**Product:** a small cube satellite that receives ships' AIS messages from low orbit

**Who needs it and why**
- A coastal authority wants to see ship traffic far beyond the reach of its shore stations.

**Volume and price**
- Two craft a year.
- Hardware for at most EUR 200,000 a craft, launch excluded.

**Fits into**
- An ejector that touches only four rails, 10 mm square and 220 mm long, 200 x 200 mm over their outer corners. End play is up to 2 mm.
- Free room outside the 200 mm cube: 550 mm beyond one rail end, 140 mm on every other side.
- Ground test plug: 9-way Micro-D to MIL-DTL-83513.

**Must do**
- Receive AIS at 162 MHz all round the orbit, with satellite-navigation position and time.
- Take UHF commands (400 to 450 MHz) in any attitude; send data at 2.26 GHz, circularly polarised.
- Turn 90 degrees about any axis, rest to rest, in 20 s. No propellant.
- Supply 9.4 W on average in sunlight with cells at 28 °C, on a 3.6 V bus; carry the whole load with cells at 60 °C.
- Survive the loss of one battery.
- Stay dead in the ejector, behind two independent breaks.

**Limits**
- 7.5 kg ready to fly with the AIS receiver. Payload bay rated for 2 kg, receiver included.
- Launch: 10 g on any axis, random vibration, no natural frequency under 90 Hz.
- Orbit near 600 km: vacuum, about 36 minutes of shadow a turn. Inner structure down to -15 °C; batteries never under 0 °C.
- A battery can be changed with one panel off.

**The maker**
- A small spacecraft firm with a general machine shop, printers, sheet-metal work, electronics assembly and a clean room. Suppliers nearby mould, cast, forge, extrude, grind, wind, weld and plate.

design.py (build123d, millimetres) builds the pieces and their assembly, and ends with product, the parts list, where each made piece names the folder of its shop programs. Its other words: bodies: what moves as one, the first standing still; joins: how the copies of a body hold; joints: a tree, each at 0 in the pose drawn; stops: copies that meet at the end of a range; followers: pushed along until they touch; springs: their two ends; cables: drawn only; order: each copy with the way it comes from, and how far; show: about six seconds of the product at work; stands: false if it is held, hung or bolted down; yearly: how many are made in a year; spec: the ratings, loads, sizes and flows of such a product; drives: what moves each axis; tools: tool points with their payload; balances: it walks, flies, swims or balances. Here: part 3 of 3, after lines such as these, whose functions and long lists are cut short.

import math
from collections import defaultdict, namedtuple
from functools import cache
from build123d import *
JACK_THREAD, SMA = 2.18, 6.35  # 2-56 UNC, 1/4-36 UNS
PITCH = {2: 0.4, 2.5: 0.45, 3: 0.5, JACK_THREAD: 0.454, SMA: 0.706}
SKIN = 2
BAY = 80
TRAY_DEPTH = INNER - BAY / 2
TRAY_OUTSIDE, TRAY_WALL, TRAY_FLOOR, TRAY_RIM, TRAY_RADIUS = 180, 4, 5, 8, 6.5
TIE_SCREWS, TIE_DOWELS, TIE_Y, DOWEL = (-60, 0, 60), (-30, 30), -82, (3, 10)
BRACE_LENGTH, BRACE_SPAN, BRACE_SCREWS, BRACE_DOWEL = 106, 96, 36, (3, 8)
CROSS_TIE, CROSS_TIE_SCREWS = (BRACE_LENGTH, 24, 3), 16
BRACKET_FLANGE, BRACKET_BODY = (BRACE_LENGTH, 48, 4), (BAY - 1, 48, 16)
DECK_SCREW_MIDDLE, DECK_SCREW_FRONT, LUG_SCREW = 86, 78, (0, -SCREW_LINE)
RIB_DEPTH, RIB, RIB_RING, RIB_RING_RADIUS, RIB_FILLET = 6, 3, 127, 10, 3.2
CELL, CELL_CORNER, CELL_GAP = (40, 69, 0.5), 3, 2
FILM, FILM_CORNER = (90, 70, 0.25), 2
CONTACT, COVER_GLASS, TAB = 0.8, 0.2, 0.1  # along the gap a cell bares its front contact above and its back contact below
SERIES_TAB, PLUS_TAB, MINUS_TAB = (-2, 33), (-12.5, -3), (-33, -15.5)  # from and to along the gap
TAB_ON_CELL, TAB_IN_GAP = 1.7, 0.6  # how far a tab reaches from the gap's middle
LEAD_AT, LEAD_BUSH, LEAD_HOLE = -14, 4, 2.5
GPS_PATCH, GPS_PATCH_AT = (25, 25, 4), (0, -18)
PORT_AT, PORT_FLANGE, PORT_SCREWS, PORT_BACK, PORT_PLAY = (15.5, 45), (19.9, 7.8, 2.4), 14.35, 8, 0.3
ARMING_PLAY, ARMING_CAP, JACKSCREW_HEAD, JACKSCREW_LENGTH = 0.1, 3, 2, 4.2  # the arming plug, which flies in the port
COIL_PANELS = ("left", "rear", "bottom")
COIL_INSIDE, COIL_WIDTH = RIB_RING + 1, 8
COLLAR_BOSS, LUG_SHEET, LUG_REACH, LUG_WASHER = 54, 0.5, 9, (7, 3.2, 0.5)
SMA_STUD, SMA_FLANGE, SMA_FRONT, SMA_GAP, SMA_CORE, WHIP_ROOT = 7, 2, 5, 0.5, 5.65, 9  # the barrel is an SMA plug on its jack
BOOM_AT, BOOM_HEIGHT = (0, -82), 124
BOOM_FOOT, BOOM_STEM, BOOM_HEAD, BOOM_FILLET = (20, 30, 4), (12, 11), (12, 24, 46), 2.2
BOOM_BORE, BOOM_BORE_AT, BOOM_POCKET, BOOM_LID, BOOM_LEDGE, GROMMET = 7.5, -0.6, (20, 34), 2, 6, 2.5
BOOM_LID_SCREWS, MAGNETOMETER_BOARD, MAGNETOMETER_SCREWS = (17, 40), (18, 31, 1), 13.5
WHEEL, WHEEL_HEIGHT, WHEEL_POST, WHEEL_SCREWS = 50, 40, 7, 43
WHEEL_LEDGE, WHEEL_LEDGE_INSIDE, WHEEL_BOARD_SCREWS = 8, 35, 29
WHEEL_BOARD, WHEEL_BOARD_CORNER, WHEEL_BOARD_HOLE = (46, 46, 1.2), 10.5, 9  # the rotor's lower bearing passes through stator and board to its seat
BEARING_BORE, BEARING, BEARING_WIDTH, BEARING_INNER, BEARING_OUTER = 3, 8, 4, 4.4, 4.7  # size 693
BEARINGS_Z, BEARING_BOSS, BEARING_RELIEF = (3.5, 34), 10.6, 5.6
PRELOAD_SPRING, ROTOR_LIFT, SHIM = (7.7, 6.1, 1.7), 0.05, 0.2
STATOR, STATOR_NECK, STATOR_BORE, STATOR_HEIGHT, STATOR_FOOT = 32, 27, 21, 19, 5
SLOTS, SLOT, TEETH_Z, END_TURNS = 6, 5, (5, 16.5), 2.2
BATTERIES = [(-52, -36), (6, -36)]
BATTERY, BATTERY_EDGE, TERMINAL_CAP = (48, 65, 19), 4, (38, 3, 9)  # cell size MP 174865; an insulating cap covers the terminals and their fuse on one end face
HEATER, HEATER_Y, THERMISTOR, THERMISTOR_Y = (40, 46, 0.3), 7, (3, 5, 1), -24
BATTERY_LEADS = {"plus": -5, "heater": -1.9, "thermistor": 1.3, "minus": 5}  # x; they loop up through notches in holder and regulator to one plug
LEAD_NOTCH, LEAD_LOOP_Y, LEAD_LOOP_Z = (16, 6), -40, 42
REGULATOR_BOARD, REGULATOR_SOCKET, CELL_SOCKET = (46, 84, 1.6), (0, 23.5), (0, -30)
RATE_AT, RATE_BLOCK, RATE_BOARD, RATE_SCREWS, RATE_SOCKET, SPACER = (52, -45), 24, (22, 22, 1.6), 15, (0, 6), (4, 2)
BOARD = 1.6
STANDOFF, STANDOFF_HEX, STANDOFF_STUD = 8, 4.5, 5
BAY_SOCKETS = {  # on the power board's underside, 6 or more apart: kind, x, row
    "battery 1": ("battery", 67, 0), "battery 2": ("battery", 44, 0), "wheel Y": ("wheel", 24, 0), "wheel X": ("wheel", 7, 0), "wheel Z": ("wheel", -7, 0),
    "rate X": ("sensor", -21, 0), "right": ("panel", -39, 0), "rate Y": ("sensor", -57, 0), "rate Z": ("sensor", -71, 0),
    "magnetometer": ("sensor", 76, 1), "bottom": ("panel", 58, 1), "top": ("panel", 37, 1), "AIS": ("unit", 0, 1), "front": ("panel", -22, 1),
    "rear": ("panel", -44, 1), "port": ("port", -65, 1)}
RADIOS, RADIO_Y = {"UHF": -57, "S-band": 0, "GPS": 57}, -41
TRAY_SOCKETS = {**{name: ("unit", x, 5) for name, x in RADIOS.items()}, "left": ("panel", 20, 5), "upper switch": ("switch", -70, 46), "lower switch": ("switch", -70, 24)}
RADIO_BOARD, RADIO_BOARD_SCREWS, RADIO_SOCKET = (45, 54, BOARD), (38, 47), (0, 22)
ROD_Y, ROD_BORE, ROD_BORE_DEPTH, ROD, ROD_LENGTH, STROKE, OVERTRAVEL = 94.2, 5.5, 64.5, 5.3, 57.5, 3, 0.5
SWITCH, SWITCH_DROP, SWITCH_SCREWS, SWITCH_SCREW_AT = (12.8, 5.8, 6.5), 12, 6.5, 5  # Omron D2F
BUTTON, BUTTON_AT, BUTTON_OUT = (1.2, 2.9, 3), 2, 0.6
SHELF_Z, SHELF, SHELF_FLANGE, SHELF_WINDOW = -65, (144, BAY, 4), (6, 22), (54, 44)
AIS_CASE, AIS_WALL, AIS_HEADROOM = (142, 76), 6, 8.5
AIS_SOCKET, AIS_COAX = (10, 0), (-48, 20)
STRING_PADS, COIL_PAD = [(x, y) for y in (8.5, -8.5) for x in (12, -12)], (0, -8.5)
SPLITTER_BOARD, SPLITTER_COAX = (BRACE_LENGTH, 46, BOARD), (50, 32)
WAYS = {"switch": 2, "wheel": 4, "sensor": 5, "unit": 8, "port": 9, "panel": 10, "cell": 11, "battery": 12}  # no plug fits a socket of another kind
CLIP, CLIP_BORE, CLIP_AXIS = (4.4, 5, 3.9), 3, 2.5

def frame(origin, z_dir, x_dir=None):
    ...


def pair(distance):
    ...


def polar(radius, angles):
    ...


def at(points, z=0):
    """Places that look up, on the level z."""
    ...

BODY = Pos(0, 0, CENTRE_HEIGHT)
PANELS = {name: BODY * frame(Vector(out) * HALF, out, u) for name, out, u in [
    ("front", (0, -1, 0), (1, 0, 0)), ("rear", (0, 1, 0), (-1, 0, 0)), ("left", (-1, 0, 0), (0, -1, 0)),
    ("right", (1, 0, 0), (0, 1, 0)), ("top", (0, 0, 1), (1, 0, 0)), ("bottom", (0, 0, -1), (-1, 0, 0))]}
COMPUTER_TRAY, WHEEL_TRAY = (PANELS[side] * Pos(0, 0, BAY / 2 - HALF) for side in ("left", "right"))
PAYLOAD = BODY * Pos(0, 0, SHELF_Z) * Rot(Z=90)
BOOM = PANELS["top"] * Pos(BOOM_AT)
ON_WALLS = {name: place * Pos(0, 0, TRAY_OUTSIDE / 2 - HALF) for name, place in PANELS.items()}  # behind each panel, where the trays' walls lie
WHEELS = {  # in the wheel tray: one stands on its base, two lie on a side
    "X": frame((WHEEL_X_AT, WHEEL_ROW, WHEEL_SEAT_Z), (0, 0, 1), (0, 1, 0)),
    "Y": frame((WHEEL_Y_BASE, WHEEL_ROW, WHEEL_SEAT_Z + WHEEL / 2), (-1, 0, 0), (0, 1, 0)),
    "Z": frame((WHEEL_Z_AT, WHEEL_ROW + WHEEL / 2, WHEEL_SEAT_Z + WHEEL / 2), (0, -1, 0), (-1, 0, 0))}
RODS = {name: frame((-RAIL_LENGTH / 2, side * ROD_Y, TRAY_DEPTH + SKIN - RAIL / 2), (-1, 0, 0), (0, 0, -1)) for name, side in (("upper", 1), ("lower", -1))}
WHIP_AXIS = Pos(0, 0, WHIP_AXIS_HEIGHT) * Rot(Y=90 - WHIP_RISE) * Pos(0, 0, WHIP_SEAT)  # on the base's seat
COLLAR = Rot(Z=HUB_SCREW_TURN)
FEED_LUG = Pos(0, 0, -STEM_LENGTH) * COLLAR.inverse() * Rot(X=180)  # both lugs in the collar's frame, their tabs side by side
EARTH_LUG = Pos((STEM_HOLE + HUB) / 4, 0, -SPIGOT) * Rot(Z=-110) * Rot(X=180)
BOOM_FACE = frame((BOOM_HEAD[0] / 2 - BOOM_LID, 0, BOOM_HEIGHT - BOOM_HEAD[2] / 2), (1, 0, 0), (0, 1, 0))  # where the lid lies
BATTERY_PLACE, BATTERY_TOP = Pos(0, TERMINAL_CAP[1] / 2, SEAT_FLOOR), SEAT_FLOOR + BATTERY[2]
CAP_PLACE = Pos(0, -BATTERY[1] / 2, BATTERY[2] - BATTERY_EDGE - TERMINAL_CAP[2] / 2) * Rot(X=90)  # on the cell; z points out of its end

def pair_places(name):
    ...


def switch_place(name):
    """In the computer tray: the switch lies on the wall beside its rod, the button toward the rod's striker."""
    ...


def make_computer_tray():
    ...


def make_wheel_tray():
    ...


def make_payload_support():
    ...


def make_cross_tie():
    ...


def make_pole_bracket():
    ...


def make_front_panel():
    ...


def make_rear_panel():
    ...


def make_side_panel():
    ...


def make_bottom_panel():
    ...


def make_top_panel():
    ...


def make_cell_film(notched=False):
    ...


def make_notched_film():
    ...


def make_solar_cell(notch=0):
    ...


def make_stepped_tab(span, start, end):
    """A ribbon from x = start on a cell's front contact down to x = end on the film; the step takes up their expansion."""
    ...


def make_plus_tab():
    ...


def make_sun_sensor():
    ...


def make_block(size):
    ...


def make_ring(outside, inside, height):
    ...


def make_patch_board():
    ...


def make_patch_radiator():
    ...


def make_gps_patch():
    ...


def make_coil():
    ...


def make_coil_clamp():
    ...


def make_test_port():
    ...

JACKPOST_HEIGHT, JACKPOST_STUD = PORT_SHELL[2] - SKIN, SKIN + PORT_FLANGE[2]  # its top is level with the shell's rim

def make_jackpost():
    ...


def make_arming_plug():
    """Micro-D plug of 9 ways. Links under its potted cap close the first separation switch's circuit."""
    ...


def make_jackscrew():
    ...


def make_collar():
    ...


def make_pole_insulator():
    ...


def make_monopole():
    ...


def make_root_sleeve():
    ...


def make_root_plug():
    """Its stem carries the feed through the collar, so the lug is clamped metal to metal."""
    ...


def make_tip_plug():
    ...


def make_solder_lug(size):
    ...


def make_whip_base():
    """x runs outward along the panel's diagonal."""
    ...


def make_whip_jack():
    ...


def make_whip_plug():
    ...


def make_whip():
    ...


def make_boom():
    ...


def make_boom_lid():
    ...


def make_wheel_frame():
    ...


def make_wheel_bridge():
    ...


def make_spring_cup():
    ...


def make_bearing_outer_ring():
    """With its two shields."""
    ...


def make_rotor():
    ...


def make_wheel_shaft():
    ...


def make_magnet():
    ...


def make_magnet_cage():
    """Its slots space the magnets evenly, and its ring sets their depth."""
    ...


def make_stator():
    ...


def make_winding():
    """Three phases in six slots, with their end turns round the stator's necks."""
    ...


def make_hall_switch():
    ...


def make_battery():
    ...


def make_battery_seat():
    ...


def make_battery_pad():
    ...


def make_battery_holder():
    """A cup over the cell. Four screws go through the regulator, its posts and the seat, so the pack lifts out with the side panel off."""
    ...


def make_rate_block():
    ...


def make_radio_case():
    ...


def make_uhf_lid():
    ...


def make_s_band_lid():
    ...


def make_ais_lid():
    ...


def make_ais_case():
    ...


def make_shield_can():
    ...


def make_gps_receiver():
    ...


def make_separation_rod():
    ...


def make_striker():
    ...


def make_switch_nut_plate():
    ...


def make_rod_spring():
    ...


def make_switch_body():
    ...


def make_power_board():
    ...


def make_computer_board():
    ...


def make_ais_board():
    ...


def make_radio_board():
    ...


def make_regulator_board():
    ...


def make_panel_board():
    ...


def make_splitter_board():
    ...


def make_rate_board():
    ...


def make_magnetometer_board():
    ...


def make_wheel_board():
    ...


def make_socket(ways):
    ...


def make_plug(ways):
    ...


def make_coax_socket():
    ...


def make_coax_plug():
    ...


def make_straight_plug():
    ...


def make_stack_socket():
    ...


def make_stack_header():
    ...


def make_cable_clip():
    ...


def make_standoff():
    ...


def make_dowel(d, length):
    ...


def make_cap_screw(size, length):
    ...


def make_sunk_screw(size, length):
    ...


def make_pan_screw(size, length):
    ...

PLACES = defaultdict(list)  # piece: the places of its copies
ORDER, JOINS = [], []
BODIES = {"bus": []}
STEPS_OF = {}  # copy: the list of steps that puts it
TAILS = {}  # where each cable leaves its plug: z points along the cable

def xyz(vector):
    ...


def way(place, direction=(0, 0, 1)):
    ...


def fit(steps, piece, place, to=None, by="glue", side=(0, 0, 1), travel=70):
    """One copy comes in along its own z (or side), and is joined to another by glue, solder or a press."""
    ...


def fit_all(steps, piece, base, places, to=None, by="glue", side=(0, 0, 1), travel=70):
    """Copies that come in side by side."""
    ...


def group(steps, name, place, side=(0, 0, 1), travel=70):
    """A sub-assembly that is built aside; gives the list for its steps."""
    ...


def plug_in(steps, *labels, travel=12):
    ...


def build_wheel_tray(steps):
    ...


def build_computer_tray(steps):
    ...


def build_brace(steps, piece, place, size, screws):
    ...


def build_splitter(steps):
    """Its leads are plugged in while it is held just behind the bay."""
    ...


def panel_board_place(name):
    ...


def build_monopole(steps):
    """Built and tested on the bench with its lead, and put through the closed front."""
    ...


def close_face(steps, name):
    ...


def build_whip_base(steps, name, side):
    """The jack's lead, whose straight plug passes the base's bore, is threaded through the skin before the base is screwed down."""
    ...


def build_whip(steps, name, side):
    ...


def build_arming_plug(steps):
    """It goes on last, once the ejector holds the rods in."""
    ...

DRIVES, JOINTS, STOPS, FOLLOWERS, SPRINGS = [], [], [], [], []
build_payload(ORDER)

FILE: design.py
for label, place, build in (("wheel tray", WHEEL_TRAY, build_wheel_tray), ("computer tray", COMPUTER_TRAY, build_computer_tray)):
    build(group(ORDER, label, place))
    fit_all(ORDER, "Cap screw M3x10", place, at([(x, TIE_Y) for x in TIE_SCREWS], TRAY_FLOOR))
build_brace(ORDER, "Cross tie", ON_WALLS["top"], CROSS_TIE, CROSS_TIE_SCREWS)
build_brace(ORDER, "Pole bracket", ON_WALLS["front"], BRACKET_FLANGE, BRACE_SCREWS)
# Each unit and panel brings its lead, whose other end is plugged in through a face that is still open
plug_in(ORDER, "power AIS", *[f"power {name}" for name, (_, _, row) in BAY_SOCKETS.items() if row == 0])
for label in ("bottom", "top"):
    close_face(ORDER, label)
    for hand in (-1, 1):
        build_whip_base(ORDER, label, hand)
plug_in(ORDER, "power bottom", "power top", "power magnetometer")  # from the front
plug_in(ORDER, "S-band coax 1", "S-band coax 2", "GPS coax 1", "UHF coax 1")  # from the left
close_face(ORDER, "front")
fit(ORDER, "Cap screw M2.5x8", PANELS["bottom"] * Pos(LUG_SCREW))
build_monopole(ORDER)
plug_in(ORDER, "AIS coax", "power front", "power port", "power rear")  # from the rear
build_splitter(ORDER)
for label in ("left", "rear"):  # these and the right one lie beside their faces, on the loops of their leads, while they are plugged in
    close_face(ORDER, label)
plug_in(ORDER, "cell 1", "cell 2", travel=30)  # the last plugs inside but the right panel's; the bus stays off without the arming plug
close_face(ORDER, "right")
for label in ("bottom", "top"):
    for hand in (-1, 1):
        build_whip(ORDER, label, hand)
build_arming_plug(ORDER)
JOINTS[:0] = [{"name": f"wheel {axis}", "type": "hinge", "on": "bus", "moves": f"rotor {axis}",
               "at": xyz((WHEEL_TRAY * place * Pos(0, 0, WHEEL_HEIGHT / 2)).position), "axis": way(WHEEL_TRAY * place)} for axis, place in WHEELS.items()]

# ---------------------------------------------------------------- harness
#
# Rails
#   SOLAR  3.8 to 4.3 V, 2.9 A at most: 21 pairs of cells (4.6 V at 28 C and 4.2 V at 60 C, 0.45 A each), through the diodes of six panel boards and
#          the power board to the buck-boost chargers of the two regulators, which hold it at the peak of power, above or below the cells' volts.
#          Behind them that is 9.4 W on average in the sun and 5.9 W over an orbit, or 5.3 W at 60 C; with its poorest face to the sun, 3 W, which carries the safe mode.
#   BAT    3.6 V, 5 A at most: two cells of 5.3 Ah, each behind its protection, its fuse and its charger's power path, on three contacts.
#          The sun feeds it past the cells, so a cold or flat cell doesn't stop the craft.
#   BUS    3.6 V, 3.3 A at most: BAT behind two transistors in series, one for each separation switch, and a shunt whose volts and amperes the
#          computers read. The first stays off without the arming plug. The second closes softly, and opens under 3.2 V and for two seconds on the
#          UHF receiver's firecode.
#   3 V    0.25 A from the power board for the sensors, and 3.3 V for the GPS card; the other boards make their own.
# Loads and inputs, each on its own cable to the power board
#   wheels X, Y, Z   0.5 A at full torque on a switched line fused at 1.1 A; bridge and Hall inputs on the wheel board; no brakes; 4 wires
#   three coils      0.02 A, bridges on the power board; in the 10 wires of the left, rear and bottom panel
#   sun sensors      I2C, in each panel's 10 wires; rate sensors and magnetometer: I2C, 5 wires each
#   heaters          0.42 A at most from BUS, fused at 1.1 A and switched by the regulators, which read the cells' thermistors; in each battery's 12 wires,
#                    and with the cell's own leads in the plug of 11 ways on its regulator
#   S-band 0.36 A, GPS 0.3 A, AIS 0.3 A: switched lines fused at 1.1 A, 8 wires each
#   UHF 0.04 A, and by the stack three computers of 0.06 A: each on a line of its own, limited to 0.25 A, that can be cycled but not held off
#   test port        BAT and SOLAR, each behind a fuse, and two contacts for the arming link; 9 wires
# Over an orbit the computers and UHF take 0.8 W, AIS 1.1 W, wheels, coils and sensors 0.9 W, heaters 1.5 W, and S-band and GPS, in passes, 0.4 W: 4.7 W

BUNDLES = {2: 1.2, 4: 1.6, 5: 1.8, 8: 2.2, 9: 2.3, 10: 2.4, 12: 2.6}  # wires: diameter
COAX, CELL_WIRE, PAIR_WIRE, THIN_WIRE = 1.8, 1.4, 1, 0.5
BEND = 3.1  # diameters
LEAD_DEPTH = RIB_DEPTH + 0.7  # over the panels' ribs
LANE, DECK, BAY_SIDE = TRAY_OUTSIDE / 2 - TRAY_WALL - CLIP_AXIS, TRAY_OUTSIDE / 2 + CLIP_AXIS, BAY / 2 - CLIP_AXIS  # clipped inside and outside the trays' walls, and in the bay
WINDING_LEADS = polar(STATOR_NECK / 2 + 1.1, (60, 90, 120))
MAGNETOMETER_PADS = (0, -12.5)
PAD_PITCH = 1.7
CABLES = []
Clip = namedtuple("Clip", "host out spot")  # the copy that it is bonded to, the way that this face looks, and its place on a straight run
_ = None


def bond_clip(host, spot, out, along):
    steps, own = STEPS_OF[host], []
    fit(own, "Cable clip", frame(spot - out * CLIP_AXIS, out, along.cross(out)), host, travel=10)
    after_host = 1 + [step.get("put") for step in steps].index([host])
    steps.insert(len(steps) if host == "Computer tray-1" else after_host, own[0])  # the radios pass close by that tray's walls


def cable(d, finish, start, end, within=BODY, via=(), back=0):
    """From one plug to another. via: corners, and clips that it is laced into, in the frame within (None keeps a coordinate); back: a last corner so far before the end."""
    points, here = [start.position], (within.inverse() * start).position
    for mark in via:
        here = Vector(*[kept if value is None else value for value, kept in zip(mark.spot if isinstance(mark, Clip) else mark, here)])
        spot = (within * Pos(here)).position
        if isinstance(mark, Clip):
            bond_clip(mark.host, spot, Vector(way(within, mark.out)), spot - points[-1])
        else:
            points.append(spot)
    points += [(end * Pos(0, 0, back)).position] * bool(back) + [end.position]
    through = [(points[0], points[1] - points[0])]
    for before, corner, after in zip(points, points[1:], points[2:]):
        arrive, leave = (corner - before).normalized(), (after - corner).normalized()
        half, radius = math.radians(arrive.get_angle(leave)) / 2, BEND * d
        middle = corner + (leave - arrive).normalized() * radius * (1 / math.cos(half) - 1)
        tangent = max(radius * math.tan(half), d)
        through += [(corner - arrive * tangent, arrive), *[(middle, arrive + leave)] * (half > 0.3), (corner + leave * tangent, leave)]
    through.append((points[-1], points[-1] - points[-2]))
    CABLES.append({"d": d, "finish": finish, "through": [["bus", xyz(point), xyz(heading.normalized())] for point, heading in through]})


def harness(name, within, via=(), back=0):
    kind = (BAY_SOCKETS | TRAY_SOCKETS)[name][0]
    cable(BUNDLES[WAYS[kind]], "white plastic", TAILS[f"power {name}"], TAILS[name], within, via, back)


def coax(start, end, via, back=0):
    cable(COAX, "brown plastic", TAILS[start], TAILS[end], BODY, via, back)


def across_bay(name, via, back):
    harness(name, WHEEL_TRAY, [Clip("Wheel tray-1", (0, -1, 0), (_, _, TRAY_FLOOR / 2)), *via], back)


def along_wall(name, end, height, clips, via, back):
    start = -BAY_SOCKETS[name][1]
    over_wheels = [(start + 16 * end, LANE, _), Clip("Wheel tray-1", (0, -1, 0), (start + 23 * end, _, _))] * (LANE - end * start > 38)  # a long run is clipped to the upper wall too
    across_bay(name, [(_, _, height), *over_wheels, (end * LANE, _, _), *[Clip("Wheel tray-1", (-end, 0, 0), (_, y, _)) for y in clips], *via], back)


def on_bay_side(*spots, side=-1):
    """Clips on a tray's floor, in the bay: y and z of each."""
    return [Clip("Computer tray-1" if side < 0 else "Wheel tray-1", (-side, 0, 0), (_, *spot)) for spot in spots]


def on_computer_wall(out, *spots):
    return [Clip("Computer tray-1", out, spot) for spot in spots]


def panel_lead(name, d, finish, start, via, pad):
    """Across a panel's ribs, on which it is staked, and up onto its board."""
    end = panel_board_place(name) * Pos(*pad, BOARD + d / 2)
    goal = (PANELS[name].inverse() * end).position
    heading = (Vector(goal.X, goal.Y) - Vector(*(via[-1] if via else tuple(start))[:2])).normalized()
    low, high = goal - heading * 16, goal - heading * 9
    cable(d, finish, PANELS[name] * Pos(start), end, PANELS[name], [*via, (low.X, low.Y, -LEAD_DEPTH), tuple(high)])


TAILS["magnetometer"] = BOOM * BOOM_FACE * Pos(*MAGNETOMETER_PADS, BOOM_LID - BOOM_HEAD[0] / 2 + MAGNETOMETER_BOARD[2] + BUNDLES[5] / 2) * Rot(X=90)
for label in RODS:
    TAILS[f"{label} switch"] = COMPUTER_TRAY * switch_place(label) * Pos(-5.3, 0, -SWITCH[2] - 1.7) * Rot(Y=-90)  # on COM and NO
TAILS["GPS patch"] = PANELS["top"] * Pos(GPS_PATCH_AT)
TAILS["feed"] = PANELS["front"] * COLLAR * FEED_LUG * Pos(LUG_REACH - 2, 0, LUG_SHEET + COAX / 2)

# over the top of the bay into the wheel tray, and down its end walls clear of the rotors
along_wall("battery 1", -1, 45.5, (50, 10), [(_, -12.5, _), (-68, _, 50)], 8.3)
along_wall("battery 2", -1, 50, (62, 22), [(_, 3, _), (-20, _, _)], 8.3)
across_bay("wheel X", [(_, _, 10.5)], 6)
across_bay("wheel Y", [(_, _, 27.5)], 6.8)
across_bay("wheel Z", [(_, _, 27.5), (23, 70, _)], 5.8)
along_wall("rate X", 1, 44, (45, -20), [(_, -39, _)], 5.6)
# the right panel lifts 60 on a loop of 90 between two clips in the corner farthest from the rotors; it would take 150 to reach one
along_wall("right", 1, 37.5, (60, 25, -15, -55), [(_, -76, _), (54, _, 42), (_, -42, TRAY_DEPTH - CLIP_AXIS), Clip("Side panel-2", (0, 0, -1), (_, -33, _)), (_, -22, _), (35, -12, 37.5)], 7.6)
along_wall("rate Y", 1, 23, (-3,), [], 9.6)
along_wall("rate Z", 1, 17, (3,), [(_, -10, _)], 13.6)
# up to the top panel, and down the computer tray's side of the bay
harness("magnetometer", BODY, [(-30, _, _), (*BOOM_AT, _), (_, _, 150)], 15)
harness("top", BODY, [(-25, _, _)], 15.1)
harness("port", BODY, [(-25, _, _)], 20)
DOWN_THE_BAY = [(-BAY_SIDE, _, _), *on_bay_side((_, 58))]
harness("bottom", BODY, [*DOWN_THE_BAY, (_, _, 50), (_, -75, 28), *on_bay_side((_, 15), (_, -25), (_, -60)), (_, _, SHELF_Z - SHELF[2] - CLIP_AXIS), (0, _, _),
                         Clip("Payload support-1", (0, 0, -1), (_, -62, _))], 13.6)
harness("AIS", BODY, [*DOWN_THE_BAY, *on_bay_side((_, 28)), (_, _, 16)], 40.4)
harness("front", BODY, [*DOWN_THE_BAY, *on_bay_side((_, 18)), (_, _, 3), *on_bay_side((-10, _), (-50, _)), (_, -62, _), (-12, -74.5, -20)], 10.6)
harness("rear", BODY, [*DOWN_THE_BAY, *on_bay_side((_, 18)), (_, _, 4), (-16, AIS_CASE[0] / 2 + CLIP_AXIS, -12), Clip("AIS case-1", (0, 1, 0), (_, _, -38)),
                       (_, _, -76), (0, _, _)], 11.6)  # with a loop, on which the panel lifts 80
# inside the computer tray
for label in RADIOS:
    harness(label, COMPUTER_TRAY, [(_, _, 28), (_, RADIO_Y + RADIO_SOCKET[1], _)])
harness("left", COMPUTER_TRAY, [(_, _, 28), (_, -40, _), (35, _, 37)], 8.1)  # a loop, on which the panel lifts 80
SWITCH_Y = switch_place("upper").position.Y  # its lead passes the wall's window
harness("upper switch", COMPUTER_TRAY, [(_, _, 28), (-64, 76, _), (_, SWITCH_Y, _)], 9.7)
harness("lower switch", COMPUTER_TRAY, [(_, _, 46), (-LANE, 10, _), *on_computer_wall((1, 0, 0), (_, 0, _), (_, -50, _)), (_, -64, _), (-64, -78, 28), (_, -SWITCH_Y, _)], 9.7)
# 50 ohm cable to the antennas
coax("feed", "AIS coax", [(14, _, _), (19, BRACKET_BODY[2] - BRACKET_FLANGE[2] - TRAY_OUTSIDE / 2 + CLIP_AXIS, _), Clip("Pole bracket-1", (0, 1, 0), (25, _, _)), (BAY_SIDE, _, _),
                          *on_bay_side((-58, _), side=1), (_, AIS_COAX[0], _)], 9)

cable(PAIR_WIRE, "tin", PANELS["front"] * COLLAR * EARTH_LUG * Pos(LUG_REACH - 2, 0, LUG_SHEET + PAIR_WIRE / 2), TAILS["feed"] * Pos(4, -1.4, 0))  # its braid
coax("UHF coax 1", "splitter", [(_, DECK, _), *on_computer_wall((0, 1, 0), (-47, _, _)), (-BAY_SIDE, _, _), (_, 82.5, -50), *on_bay_side((_, -40), (_, -10)), (_, _, 0)])
coax("top patch", "S-band coax 1", [(-20, _, _), (-34, 52, _), *on_computer_wall((0, 0, 1), (-46, _, _)), (-60, _, _), (_, _, 76), (-80, _, 70), (_, LANE, 60),
                                    *on_computer_wall((0, -1, 0), (_, _, 45), (_, _, 0), (_, _, -40)), (_, _, -52), (-70, 45, -63)], 10)
coax("bottom patch", "S-band coax 2", [*on_computer_wall((0, 0, -1), (_, 5, _)), (_, -2, _), (-59.6, -12, _)])
coax("GPS patch", "GPS coax 1", [(_, _, 89), (-22, _, _), (-36, _, DECK), (-64, _, _), (_, _, 78), (-80, -30, LANE), *on_computer_wall((0, 0, -1), (_, -40, _), (_, -65, _)), (_, -LANE, _),
                                 *on_computer_wall((0, 1, 0), (_, _, 45), (_, _, -5)), (_, _, -18)], 16)
for hand, x in (("left", -1), ("right", 1)):  # all four of one length
    for label, z in (("bottom", -1), ("top", 1)):
        cage = "Computer tray-1" if x < 0 else "Wheel tray-1"
        coax(f"whip {hand} {label}", f"splitter {hand} {label}", [(x * 65, 76, z * DECK), Clip(cage, (0, 0, z), (x * 48, _, _)), (x * BAY_SIDE, _, _),
                                                                 *on_bay_side((_, z * 57), side=x), (_, _, z * SPLITTER_COAX[1] / 2), (_, 64, _)], 13.5)
# each cell's three wires a pole, its heater's and its thermistors', crimped into the one plug
CAP_FACE = (BATTERY_PLACE * CAP_PLACE * Pos(0, 0, TERMINAL_CAP[1])).position
PACK_LEADS = {"plus": (CELL_WIRE, "red", CAP_FACE.Y, CAP_FACE.Z), "minus": (CELL_WIRE, "black", CAP_FACE.Y, CAP_FACE.Z),
              "heater": (PAIR_WIRE, "yellow", HEATER_Y - HEATER[1] / 2, BATTERY_TOP + PAIR_WIRE / 2), "thermistor": (PAIR_WIRE, "white", THERMISTOR_Y - THERMISTOR[1] / 2, BATTERY_TOP + PAIR_WIRE / 2)}
for number, spot in enumerate(BATTERIES, 1):
    for label, (d, finish, y, z) in PACK_LEADS.items():
        pack, x = WHEEL_TRAY * Pos(*spot, TRAY_FLOOR), BATTERY_LEADS[label]
        cable(d, f"{finish} plastic", pack * Pos(x, y, z), TAILS[f"cell {number}"] * Pos(x, 0), pack, [(_, LEAD_LOOP_Y, _), (_, _, LEAD_LOOP_Z), (_, CELL_SOCKET[1], _)])
# soldered leads: from the tabs of each pair through its bush, from the coils and the windings
PAD_ORDER = {"front": (0, 2, 1), "rear": (2, 3, 0, 1), "top": (2, 3, 0), "bottom": (2, 3, 0), "left": (0, 1, 2, 3), "right": (0, 1, 2, 3)}
for label, pads in PAD_ORDER.items():
    for place, (x, y) in zip(pair_places(label), [STRING_PADS[pad] for pad in pads]):
        for pole, finish, tab in ((1, "red", TAB), (-1, "black", CELL[2] - COVER_GLASS + TAB)):
            start = (place * Pos(-pole * TAB_IN_GAP / 2, LEAD_AT + 3.5 * pole, FILM[2] + tab + THIN_WIRE / 2)).position
            bush = (place * Pos(0, LEAD_AT + 0.3 * pole)).position
            round_bracket = [(0.4 * pole - BRACE_LENGTH / 2 - 3, v, -LEAD_DEPTH) for v in (28, -28)] * (label == "front" and bush.Y > 0)
            past_splitter = [(bush.X + 0.4 * pole, 0.4 * pole - SPLITTER_BOARD[1] / 2 - 7, -LEAD_DEPTH)] * (label == "rear" and bush.Y > 0)
            via = [(bush.X, bush.Y, 1), (bush.X, bush.Y, -LEAD_DEPTH), *round_bracket, *past_splitter]
            panel_lead(label, THIN_WIRE, f"{finish} plastic", start, via, (x - pole * math.copysign(PAD_PITCH / 2, x), y))
for label in COIL_PANELS:
    panel_lead(label, PAIR_WIRE, "yellow plastic", Vector(40 if label == "left" else 12, -COIL_INSIDE / 2 - 4, -RIB_DEPTH - PAIR_WIRE / 2), [], COIL_PAD)
for place in WHEELS.values():
    for lead in WINDING_LEADS:
        pad = WHEEL_TRAY * place * Pos(0, 0, WHEEL_LEDGE + WHEEL_BOARD[2]) * lead
        cable(THIN_WIRE, "copper", pad * Pos(0, 0, TEETH_Z[0] - END_TURNS), pad)

if __name__ == "__main__":
    assembly = Compound(children=[
        *[place * make_wheel_tray() for place in PLACES["Wheel tray"]],  # Wheel tray
        *[place * make_computer_tray() for place in PLACES["Computer tray"]],  # Computer tray
        *[place * make_payload_support() for place in PLACES["Payload support"]],  # Payload support
        *[place * make_cross_tie() for place in PLACES["Cross tie"]],  # Cross tie
        *[place * make_pole_bracket() for place in PLACES["Pole bracket"]],  # Pole bracket
        *[place * make_front_panel() for place in PLACES["Front panel"]],  # Front panel
        *[place * make_rear_panel() for place in PLACES["Rear panel"]],  # Rear panel
        *[place * make_side_panel() for place in PLACES["Side panel"]],  # Side panel
        *[place * make_top_panel() for place in PLACES["Top panel"]],  # Top panel
        *[place * make_bottom_panel() for place in PLACES["Bottom panel"]],  # Bottom panel
        *[place * make_cell_film() for place in PLACES["Cell film"]],  # Cell film
        *[place * make_notched_film() for place in PLACES["Notched film"]],  # Notched film
        *[place * make_solar_cell() for place in PLACES["Solar cell"]],  # Solar cell
        *[place * make_solar_cell(-1) for place in PLACES["Left notched cell"]],  # Left notched cell
        *[place * make_solar_cell(1) for place in PLACES["Right notched cell"]],  # Right notched cell
        *[place * make_stepped_tab(SERIES_TAB, -TAB_ON_CELL, TAB_ON_CELL) for place in PLACES["Interconnect"]],  # Interconnect
        *[place * make_stepped_tab(MINUS_TAB, TAB_ON_CELL, -TAB_IN_GAP) for place in PLACES["Minus tab"]],  # Minus tab
        *[place * make_plus_tab() for place in PLACES["Plus tab"]],  # Plus tab
        *[place * make_ring(LEAD_BUSH, LEAD_HOLE, SKIN) for place in PLACES["Lead bush"]],  # Lead bush
        *[place * make_ring(BOOM_BORE - 0.1, GROMMET, SKIN) for place in PLACES["Grommet"]],  # Grommet
        *[place * make_sun_sensor() for place in PLACES["Sun sensor"]],  # Sun sensor
        *[place * make_patch_board() for place in PLACES["Patch board"]],  # Patch board
        *[place * make_patch_radiator() for place in PLACES["Patch radiator"]],  # Patch radiator
        *[place * make_gps_patch() for place in PLACES["GPS patch"]],  # GPS patch
        *[place * make_coil() for place in PLACES["Coil"]],  # Coil
        *[place * make_coil_clamp() for place in PLACES["Coil clamp"]],  # Coil clamp
        *[place * make_test_port() for place in PLACES["Test port"]],  # Test port
        *[place * make_jackpost() for place in PLACES["Jackpost"]],  # Jackpost
        *[place * make_arming_plug() for place in PLACES["Arming plug"]],  # Arming plug
        *[place * make_jackscrew() for place in PLACES["Jackscrew"]],  # Jackscrew
        *[place * make_collar() for place in PLACES["Collar"]],  # Collar
        *[place * make_pole_insulator() for place in PLACES["Pole insulator"]],  # Pole insulator
        *[place * make_monopole() for place in PLACES["Monopole"]],  # Monopole
        *[place * make_root_sleeve() for place in PLACES["Root sleeve"]],  # Root sleeve
        *[place * make_root_plug() for place in PLACES["Root plug"]],  # Root plug
        *[place * make_tip_plug() for place in PLACES["Tip plug"]],  # Tip plug
        *[place * make_cap_screw(2.5, 10) for place in PLACES["Hub screw"]],  # Hub screw
        *[place * make_solder_lug(3) for place in PLACES["Feed lug"]],  # Feed lug
        *[place * make_solder_lug(2) for place in PLACES["Earth lug"]],  # Earth lug
        *[place * make_ring(*LUG_WASHER) for place in PLACES["Spring washer"]],  # Spring washer
        *[place * make_whip_base() for place in PLACES["Whip base"]],  # Whip base
        *[place * make_whip_jack() for place in PLACES["Whip jack"]],  # Whip jack
        *[place * make_whip_plug() for place in PLACES["Whip plug"]],  # Whip plug
        *[place * make_whip() for place in PLACES["Whip"]],  # Whip
        *[place * make_boom() for place in PLACES["Boom"]],  # Boom
        *[place * make_boom_lid() for place in PLACES["Boom lid"]],  # Boom lid
        *[place * make_wheel_frame() for place in PLACES["Wheel frame"]],  # Wheel frame
        *[place * make_wheel_bridge() for place in PLACES["Wheel bridge"]],  # Wheel bridge
        *[place * make_rotor() for place in PLACES["Rotor"]],  # Rotor
        *[place * make_wheel_shaft() for place in PLACES["Wheel shaft"]],  # Wheel shaft
        *[place * make_magnet() for place in PLACES["Magnet"]],  # Magnet
        *[place * make_magnet_cage() for place in PLACES["Magnet cage"]],  # Magnet cage
        *[place * make_stator() for place in PLACES["Stator"]],  # Stator
        *[place * make_winding() for place in PLACES["Winding"]],  # Winding
        *[place * make_hall_switch() for place in PLACES["Hall switch"]],  # Hall switch
        *[place * make_ring(BEARING_INNER, BEARING_BORE, BEARING_WIDTH) for place in PLACES["Bearing inner ring"]],  # Bearing inner ring
        *[place * make_bearing_outer_ring() for place in PLACES["Bearing outer ring"]],  # Bearing outer ring
        *[place * make_ring(*PRELOAD_SPRING) for place in PLACES["Preload spring"]],  # Preload spring
        *[place * make_spring_cup() for place in PLACES["Spring cup"]],  # Spring cup
        *[place * make_ring(BEARING - 0.1, BEARING_RELIEF, SHIM) for place in PLACES["Bearing shim"]],  # Bearing shim
        *[place * make_battery() for place in PLACES["Battery"]],  # Battery
        *[place * make_block(HEATER) for place in PLACES["Heater"]],  # Heater
        *[place * make_block(THERMISTOR) for place in PLACES["Thermistor"]],  # Thermistor
        *[place * make_battery_seat() for place in PLACES["Battery seat"]],  # Battery seat
        *[place * make_battery_pad() for place in PLACES["Battery pad"]],  # Battery pad
        *[place * make_battery_holder() for place in PLACES["Battery holder"]],  # Battery holder
        *[place * make_rate_block() for place in PLACES["Rate block"]],  # Rate block
        *[place * make_radio_case() for place in PLACES["Radio case"]],  # Radio case
        *[place * make_uhf_lid() for place in PLACES["UHF lid"]],  # UHF lid
        *[place * make_s_band_lid() for place in PLACES["S-band lid"]],  # S-band lid
        *[place * make_ais_case() for place in PLACES["AIS case"]],  # AIS case
        *[place * make_ais_lid() for place in PLACES["AIS lid"]],  # AIS lid
        *[place * make_shield_can() for place in PLACES["Shield can"]],  # Shield can
        *[place * make_gps_receiver() for place in PLACES["GPS receiver"]],  # GPS receiver
        *[place * make_separation_rod() for place in PLACES["Separation rod"]],  # Separation rod
        *[place * make_rod_spring() for place in PLACES["Rod spring"]],  # Rod spring
        *[place * make_striker() for place in PLACES["Striker"]],  # Striker
        *[place * make_switch_body() for place in PLACES["Switch body"]],  # Switch body
        *[place * make_block(BUTTON) for place in PLACES["Switch button"]],  # Switch button
        *[place * make_switch_nut_plate() for place in PLACES["Switch nut plate"]],  # Switch nut plate
        *[place * make_power_board() for place in PLACES["Power board"]],  # Power board
        *[place * make_computer_board() for place in PLACES["Computer board"]],  # Computer board
        *[place * make_wheel_board() for place in PLACES["Wheel board"]],  # Wheel board
        *[place * make_regulator_board() for place in PLACES["Regulator board"]],  # Regulator board
        *[place * make_panel_board() for place in PLACES["Panel board"]],  # Panel board
        *[place * make_rate_board() for place in PLACES["Rate board"]],  # Rate board
        *[place * make_magnetometer_board() for place in PLACES["Magnetometer board"]],  # Magnetometer board
        *[place * make_splitter_board() for place in PLACES["Splitter board"]],  # Splitter board
        *[place * make_radio_board() for place in PLACES["UHF board"]],  # UHF board
        *[place * make_radio_board() for place in PLACES["S-band board"]],  # S-band board
        *[place * make_ais_board() for place in PLACES["AIS supply board"]],  # AIS supply board
        *[place * make_ais_board() for place in PLACES["AIS logic board"]],  # AIS logic board
        *[place * make_ais_board() for place in PLACES["AIS radio board"]],  # AIS radio board
        *[place * make_socket(2) for place in PLACES["Socket 2 ways"]],  # Socket 2 ways
        *[place * make_plug(2) for place in PLACES["Plug 2 ways"]],  # Plug 2 ways
        *[place * make_socket(4) for place in PLACES["Socket 4 ways"]],  # Socket 4 ways
        *[place * make_plug(4) for place in PLACES["Plug 4 ways"]],  # Plug 4 ways
        *[place * make_socket(5) for place in PLACES["Socket 5 ways"]],  # Socket 5 ways
        *[place * make_plug(5) for place in PLACES["Plug 5 ways"]],  # Plug 5 ways
        *[place * make_socket(8) for place in PLACES["Socket 8 ways"]],  # Socket 8 ways
        *[place * make_plug(8) for place in PLACES["Plug 8 ways"]],  # Plug 8 ways
        *[place * make_socket(9) for place in PLACES["Socket 9 ways"]],  # Socket 9 ways
        *[place * make_plug(9) for place in PLACES["Plug 9 ways"]],  # Plug 9 ways
        *[place * make_socket(10) for place in PLACES["Socket 10 ways"]],  # Socket 10 ways
        *[place * make_plug(10) for place in PLACES["Plug 10 ways"]],  # Plug 10 ways
        *[place * make_socket(11) for place in PLACES["Socket 11 ways"]],  # Socket 11 ways
        *[place * make_plug(11) for place in PLACES["Plug 11 ways"]],  # Plug 11 ways
        *[place * make_socket(12) for place in PLACES["Socket 12 ways"]],  # Socket 12 ways
        *[place * make_plug(12) for place in PLACES["Plug 12 ways"]],  # Plug 12 ways
        *[place * make_socket(4) for place in PLACES["Angled socket"]],  # Angled socket
        *[place * make_coax_socket() for place in PLACES["Coax socket"]],  # Coax socket
        *[place * make_coax_plug() for place in PLACES["Coax plug"]],  # Coax plug
        *[place * make_straight_plug() for place in PLACES["Straight coax plug"]],  # Straight coax plug
        *[place * make_stack_socket() for place in PLACES["Stack socket"]],  # Stack socket
        *[place * make_stack_header() for place in PLACES["Stack header"]],  # Stack header
        *[place * make_cable_clip() for place in PLACES["Cable clip"]],  # Cable clip
        *[place * make_standoff() for place in PLACES["Standoff"]],  # Standoff
        *[place * make_ring(SPACER[0], 2.2, SPACER[1]) for place in PLACES["Spacer"]],  # Spacer
        *[place * make_dowel(*DOWEL) for place in PLACES["Dowel"]],  # Dowel
        *[place * make_dowel(*BRACE_DOWEL) for place in PLACES["Short dowel"]],  # Short dowel
        *[place * make_cap_screw(2.5, 8) for place in PLACES["Cap screw M2.5x8"]],  # Cap screw M2.5x8
        *[place * make_cap_screw(2.5, 10) for place in PLACES["Cap screw M2.5x10"]],  # Cap screw M2.5x10
        *[place * make_cap_screw(2.5, 16) for place in PLACES["Cap screw M2.5x16"]],  # Cap screw M2.5x16
        *[place * make_cap_screw(3, 8) for place in PLACES["Cap screw M3x8"]],  # Cap screw M3x8
        *[place * make_cap_screw(3, 10) for place in PLACES["Cap screw M3x10"]],  # Cap screw M3x10
        *[place * make_cap_screw(3, 35) for place in PLACES["Cap screw M3x35"]],  # Cap screw M3x35
        *[place * make_sunk_screw(2, 6) for place in PLACES["Sunk screw M2x6"]],  # Sunk screw M2x6
        *[place * make_sunk_screw(2.5, 8) for place in PLACES["Sunk screw M2.5x8"]],  # Sunk screw M2.5x8
        *[place * make_sunk_screw(2.5, 10) for place in PLACES["Sunk screw M2.5x10"]],  # Sunk screw M2.5x10
        *[place * make_sunk_screw(2.5, 16) for place in PLACES["Sunk screw M2.5x16"]],  # Sunk screw M2.5x16
        *[place * make_pan_screw(2, 3) for place in PLACES["Pan screw M2x3"]],  # Pan screw M2x3
        *[place * make_pan_screw(2, 4) for place in PLACES["Pan screw M2x4"]],  # Pan screw M2x4
        *[place * make_pan_screw(2, 6) for place in PLACES["Pan screw M2x6"]],  # Pan screw M2x6
        *[place * make_pan_screw(2, 8) for place in PLACES["Pan screw M2x8"]],  # Pan screw M2x8
        *[place * make_pan_screw(2, 12) for place in PLACES["Pan screw M2x12"]],  # Pan screw M2x12
        *[place * make_pan_screw(2, 16) for place in PLACES["Pan screw M2x16"]],  # Pan screw M2x16
        *[place * make_pan_screw(2.5, 6) for place in PLACES["Pan screw M2.5x6"]],  # Pan screw M2.5x6
    ])

AL, STAINLESS, ALUMINIUM = "aluminium 6061-T6", "stainless steel 316", "aluminium"
GOLD = "#e2b873 anodised aluminium"
LAMINATE = "phenolic laminate"
HYBRID_BEARING = "hybrid ball bearing 693ZZ, 3 x 8 x 4, hardened 440C rings, silicon nitride balls, vacuum grease"
AMBER, CELL_BLUE = "#b8703c plastic", "#1c2033 plastic"
GREEN, WHITE, IVORY, BLACK = "green plastic", "white plastic", "#efe6cf plastic", "black plastic"


def made(folder, material, finish, **more):
    return {"folder": folder, "material": material, "finish": finish, **more}


def bought(name, material, finish, grams, threads=None):
    return {"bought": name, "material": material, "finish": finish, "grams": grams, **({"threads": threads} if threads else {})}


def thread(male, size, start, end):
    return {"male": male, "d": size, "pitch": PITCH[size], "from": xyz(start), "to": xyz(end)}


product = {
    "name": "Ship-tracking nanosatellite",
    "yearly": 2,
    "pieces": {
        "Wheel tray": made("wheel_tray", AL, ALUMINIUM),
        "Computer tray": made("computer_tray", AL, ALUMINIUM),
        "Payload support": made("payload_support", AL, GOLD),
        "Cross tie": made("cross_tie", AL, GOLD),
        "Pole bracket": made("pole_bracket", AL, GOLD),
        "Front panel": made("front_panel", AL, GOLD),
        "Rear panel": made("rear_panel", AL, GOLD),
        "Side panel": made("side_panel", AL, GOLD),
        "Top panel": made("top_panel", AL, GOLD),
        "Bottom panel": made("bottom_panel", AL, GOLD),
        "Cell film": made("cell_film", "PET", AMBER),
        "Notched film": made("notched_film", "PET", AMBER),
        "Solar cell": bought("triple-junction solar cell 69 x 40 with cover glass, 2.3 V 0.45 A", "glass", CELL_BLUE, 3.2),
        "Left notched cell": bought("triple-junction solar cell 69 x 40 with cover glass, 2.3 V 0.45 A, left notch", "glass", CELL_BLUE, 3.2),
        "Right notched cell": bought("triple-junction solar cell 69 x 40 with cover glass, 2.3 V 0.45 A, right notch", "glass", CELL_BLUE, 3.2),
        "Interconnect": bought("silver-plated cell interconnect with relief step, 35 long", "copper", "tin", 0.11),
        "Minus tab": bought("silver-plated end tab for a cell's front contact", "copper", "tin", 0.04),
        "Plus tab": bought("silver-plated end tab for a cell's back contact", "copper", "tin", 0.02),
        "Lead bush": bought("insulating feed-through bush 4 x 2.5 x 2", "PPSU", WHITE, 0.02),
        "Grommet": bought("split insulating bush 7.4 x 2.5 x 2", "PPSU", WHITE, 0.1),
        "Sun sensor": bought("digital fine sun sensor, two axes to 0.5 degrees, I2C, 3 V 2 mA", "epoxy", BLACK, 1.2),
        "Patch board": made("patch_board", "FR4", WHITE),  # ceramic-filled PTFE laminate of permittivity 3.0; FR4 stands in for its weight
        "Patch radiator": made("patch_radiator", "copper", "tin"),
        "GPS patch": bought("ceramic GPS patch antenna 25 x 25 x 4", "ceramic", "beige plastic", 9),
        "Coil": bought("self-bonded air-core magnetorquer coil 144 x 144, 610 turns, 175 ohm 3.6 V", "copper", "copper", 98),  # wound to order
        "Coil clamp": made("coil_clamp", "acetal (POM)", WHITE),
        "Test port": bought("Micro-D socket, 9 ways, with 2-56 inserts", "aluminium 6061-T6", "nickel", 3, [thread(False, JACK_THREAD, (x, 0, 0), (x, 0, PORT_FLANGE[2])) for x, _ in pair(PORT_SCREWS)]),
        "Jackpost": bought("Micro-D jackpost 2-56 for the rear of a 2 mm panel", "stainless steel 303", STAINLESS, 0.25,
                           [thread(True, JACK_THREAD, (0, 0, 0), (0, 0, -JACKPOST_STUD)), thread(False, JACK_THREAD, (0, 0, JACKPOST_HEIGHT), (0, 0, 0.4))]),
        "Arming plug": bought("Micro-D shorting plug, 9 ways, potted", "aluminium 6061-T6", "nickel", 2),
        "Jackscrew": bought("Micro-D low-profile jackscrew 2-56", "stainless steel 303", STAINLESS, 0.2, [thread(True, JACK_THREAD, (0, 0, 0), (0, 0, -JACKSCREW_LENGTH))]),
        "Collar": made("collar", AL, GOLD),
        "Pole insulator": made("pole_insulator", LAMINATE, BLACK),
        "Monopole": made("monopole", AL, "chrome"),  # bare aluminium polished to a mirror, not plated
        "Root sleeve": made("root_sleeve", AL, ALUMINIUM),
        "Root plug": made("root_plug", AL, ALUMINIUM),
        "Tip plug": made("tip_plug", AL, ALUMINIUM),
        "Hub screw": bought("PEEK socket cap screw M2.5 x 10", "PEEK", BLACK, 0.1, [thread(True, 2.5, (0, 0, 0), (0, 0, -10))]),
        "Feed lug": bought("solder lug M3", "brass C260", "tin", 0.2),
        "Earth lug": bought("solder lug M2", "brass C260", "tin", 0.1),
        "Spring washer": {"bought": "DIN137 M3", "material": "stainless spring steel 301", "finish": STAINLESS},
        "Whip base": made("whip_base", AL, GOLD, threads=[thread(False, SMA, WHIP_AXIS.position, (WHIP_AXIS * Pos(0, 0, -SMA_STUD)).position)]),
        "Whip jack": bought("screw-in SMA jack 1/4-36 with RG178 lead, PTFE insulator", "brass C360", "brass", 2.5,
                            [thread(True, SMA, (0, 0, 0), (0, 0, -SMA_STUD)), thread(True, SMA, (0, 0, SMA_FLANGE), (0, 0, SMA_FLANGE + SMA_FRONT))]),
        "Whip plug": bought("SMA plug with a cup for a 2 mm rod, PTFE insulator", "brass C360", "brass", 2.7, [thread(False, SMA, (0, 0, SMA_FLANGE + SMA_GAP), (0, 0, SMA_FLANGE + SMA_FRONT))]),
        "Whip": made("whip", "stainless spring steel 301", STAINLESS),
        "Boom": made("boom", AL, GOLD),
        "Boom lid": made("boom_lid", AL, GOLD),
        "Wheel frame": made("wheel_frame", AL, GOLD),
        "Wheel bridge": made("wheel_bridge", AL, GOLD),
        "Rotor": made("rotor", "stainless steel 420", STAINLESS),
        "Wheel shaft": made("wheel_shaft", "stainless steel 420", STAINLESS),
        "Magnet": bought("samarium-cobalt arc magnet 16 x 10 x 2.75", "samarium cobalt", "nickel", 3.7),
        "Magnet cage": made("magnet_cage", AL, ALUMINIUM),
        "Stator": made("stator", "acetal (POM)", BLACK),
        "Winding": bought("enamelled copper wire 0.25, three-phase motor winding 3.6 V 1.8 W", "copper", "copper", 6),
        "Hall switch": bought("Hall latch DRV5013, TO-92, 3 V", "epoxy", BLACK, 0.1),
        "Bearing inner ring": bought(HYBRID_BEARING, "stainless steel 420", STAINLESS, 0.2),
        "Bearing outer ring": bought(HYBRID_BEARING, "stainless steel 420", STAINLESS, 0.55),
        "Preload spring": bought("crest-to-crest wave spring for an 8 bore, 3 turns of 0.2 x 0.8 strip, free height 2.8, 15 N at 1.7", "stainless spring steel 301", STAINLESS, 0.09),
        "Spring cup": made("spring_cup", "stainless steel 303", STAINLESS),
        "Bearing shim": bought("precision shim washer 7.9 x 5.6, chosen from 0.1 to 0.3", "stainless steel 304", STAINLESS, 0.04),
        "Battery": bought("prismatic lithium-ion cell MP 174865, 3.7 V 5.3 Ah, with fused terminal cap and leads", "aluminium 3003-H14", ALUMINIUM, 124),  # wrapped in aluminium tape, against radiation
        "Heater": bought("polyimide film heater 3.6 V 1.5 W with thermal fuse", "polyimide", AMBER, 1),
        "Thermistor": bought("twin NTC thermistor 10 k, for bonding", "epoxy", BLACK, 0.05),
        "Battery seat": made("battery_seat", LAMINATE, "beige plastic"),
        "Battery pad": made("battery_pad", "foam", "grey rubber"),  # firm silicone sponge with an adhesive back, squeezed by a third
        "Battery holder": made("battery_holder", AL, GOLD),
        "Rate block": made("rate_block", AL, GOLD),
        "Radio case": made("radio_case", AL, GOLD),
        "UHF lid": made("uhf_lid", AL, GOLD),
        "S-band lid": made("s_band_lid", AL, GOLD),
        "AIS case": made("ais_case", AL, GOLD),
        "AIS lid": made("ais_lid", AL, GOLD),
        "Shield can": bought("board-level shield 29.4 x 18.5 x 7, soldered frame with snap-on cover, tin-plated", "steel DC01", "tin", 2.2),
        "GPS receiver": bought("GPS receiver card 71 x 46, 3.3 V 1 W", "FR4", GREEN, 22),
        "Separation rod": made("separation_rod", "stainless steel 303", STAINLESS),
        "Rod spring": made("rod_spring", "stainless steel 304", STAINLESS),
        "Striker": made("striker", "stainless steel 303", STAINLESS),
        "Switch body": bought("microswitch D2F-01F, pin plunger, 30 V 0.1 A", "PBT-GF30", BLACK, 0.5),
        "Switch button": bought("microswitch D2F-01F, pin plunger, 30 V 0.1 A", "PBT-GF30", WHITE, 0.02),
        "Switch nut plate": made("switch_nut_plate", "stainless steel 304", STAINLESS),
        "Power board": made("power_board", "FR4", GREEN),
        "Computer board": made("computer_board", "FR4", GREEN),
        "Wheel board": made("wheel_board", "FR4", GREEN),
        "Regulator board": made("regulator_board", "FR4", GREEN),
        "Panel board": made("panel_board", "FR4", GREEN),
        "Rate board": made("rate_board", "FR4", GREEN),

        "Magnetometer board": made("magnetometer_board", "FR4", GREEN),
        "Splitter board": made("splitter_board", "FR4", GREEN),
        "UHF board": made("uhf_board", "FR4", GREEN),
        "S-band board": made("s_band_board", "FR4", GREEN),
        "AIS supply board": made("ais_supply_board", "FR4", GREEN),
        "AIS logic board": made("ais_logic_board", "FR4", GREEN),
        "AIS radio board": made("ais_radio_board", "FR4", GREEN),
        **{f"Socket {ways} ways": bought(f"Hirose DF13 upright header, {ways} ways, 2.5 A", "PA6-GF30", IVORY, round(0.05 + 0.025 * ways, 2)) for ways in WAYS.values()},
        **{f"Plug {ways} ways": bought(f"Hirose DF13 crimp plug, {ways} ways, 2.5 A", "PA6-GF30", WHITE, round(0.05 + 0.025 * ways, 2)) for ways in WAYS.values()},
        "Angled socket": bought("Hirose DF13 right-angle header, 4 ways, 2.5 A", "PA6-GF30", BLACK, 0.15),
        "Coax socket": bought("MMCX jack, surface mount", "brass C360", "brass", 0.3),
        "Coax plug": bought("MMCX right-angle plug for RG178", "brass C360", "brass", 0.6),
        "Straight coax plug": bought("MMCX straight plug for RG178", "brass C360", "brass", 0.5),
        "Stack socket": bought("stacking socket 2 x 12, 2 mm pitch, surface mount", "PBT-GF30", BLACK, 1.1),
        "Stack header": bought("stacking header 2 x 12, 2 mm pitch, surface mount", "PBT-GF30", BLACK, 0.8),
        "Cable clip": bought("bonded cable clip 3, for lacing tape", "PA6", WHITE, 0.07),
        "Standoff": bought("hexagon standoff M2.5 x 8, male and female", "stainless steel 303", STAINLESS, 1.1, [thread(True, 2.5, (0, 0, 0), (0, 0, -STANDOFF_STUD)), thread(False, 2.5, (0, 0, STANDOFF), (0, 0, STANDOFF - 6))]),
        "Spacer": bought("round spacer 4 x 2.2 x 2", "aluminium 6061-T6", ALUMINIUM, 0.05),
        "Dowel": {"bought": "ISO2338 3x10", "material": STAINLESS, "finish": STAINLESS},
        "Short dowel": {"bought": "ISO2338 3x8", "material": STAINLESS, "finish": STAINLESS},
        "Cap screw M2.5x8": {"bought": "ISO4762 M2.5x8", "material": STAINLESS, "finish": "blackened steel"},
        "Cap screw M2.5x10": {"bought": "ISO4762 M2.5x10", "material": STAINLESS, "finish": STAINLESS},
        "Cap screw M2.5x16": {"bought": "ISO4762 M2.5x16", "material": STAINLESS, "finish": STAINLESS},
        "Cap screw M3x8": {"bought": "ISO4762 M3x8", "material": STAINLESS, "finish": STAINLESS},
        "Cap screw M3x10": {"bought": "ISO4762 M3x10", "material": STAINLESS, "finish": STAINLESS},
        "Cap screw M3x35": {"bought": "ISO4762 M3x35", "material": STAINLESS, "finish": STAINLESS},
        "Sunk screw M2x6": {"bought": "ISO10642 M2x6", "material": STAINLESS, "finish": STAINLESS},
        "Sunk screw M2.5x8": {"bought": "ISO10642 M2.5x8", "material": STAINLESS, "finish": STAINLESS},
        "Sunk screw M2.5x10": {"bought": "ISO10642 M2.5x10", "material": STAINLESS, "finish": STAINLESS},
        "Sunk screw M2.5x16": {"bought": "ISO10642 M2.5x16", "material": STAINLESS, "finish": STAINLESS},
        "Pan screw M2x3": {"bought": "ISO7045 M2x3", "material": STAINLESS, "finish": STAINLESS},
        "Pan screw M2x4": {"bought": "ISO7045 M2x4", "material": STAINLESS, "finish": STAINLESS},
        "Pan screw M2x6": {"bought": "ISO7045 M2x6", "material": STAINLESS, "finish": STAINLESS},
        "Pan screw M2x8": {"bought": "ISO7045 M2x8", "material": STAINLESS, "finish": STAINLESS},
        "Pan screw M2x12": {"bought": "ISO7045 M2x12", "material": STAINLESS, "finish": STAINLESS},
        "Pan screw M2x16": {"bought": "ISO7045 M2x16", "material": STAINLESS, "finish": STAINLESS},
        "Pan screw M2.5x6": {"bought": "ISO7045 M2.5x6", "material": STAINLESS, "finish": STAINLESS},
    },
    "bodies": BODIES,
    "joins": JOINS,
    "joints": JOINTS,
    "drives": DRIVES,
    "stops": STOPS,
    "followers": FOLLOWERS,
    "springs": SPRINGS,
    "tools": [{"on": "Payload support-1", "at": xyz(PAYLOAD.position), "payload_kg": 2}],
    "cables": CABLES,
    "order": ORDER,
    "show": [
        {"move": {"upper rod": STROKE, "lower rod": STROKE}, "seconds": 0.6},
        {"move": {"upper rod": 0, "lower rod": 0}, "seconds": 0.4},
        {"move": {"wheel X": 720}, "seconds": 1},
        {"move": {"wheel Y": 720}, "seconds": 1},
        {"move": {"wheel Z": 720}, "seconds": 1},
        {"move": {"wheel X": 2160, "wheel Y": -720, "wheel Z": 1800}, "seconds": 2, "steady": True},
    ],
    "balances": True,  # it flies in orbit
    "stands": False,  # until then the ejector holds it by its rails
    # watts: what the cells give on average in the sun; hot: the most that the heaters' film reaches, while the thermostats hold the batteries at 5 C
    "spec": {"grams": 6500, "volts": 3.6, "watts": 9.4, "hot": {f"Heater-{number}": 20 for number in (1, 2)}},
}
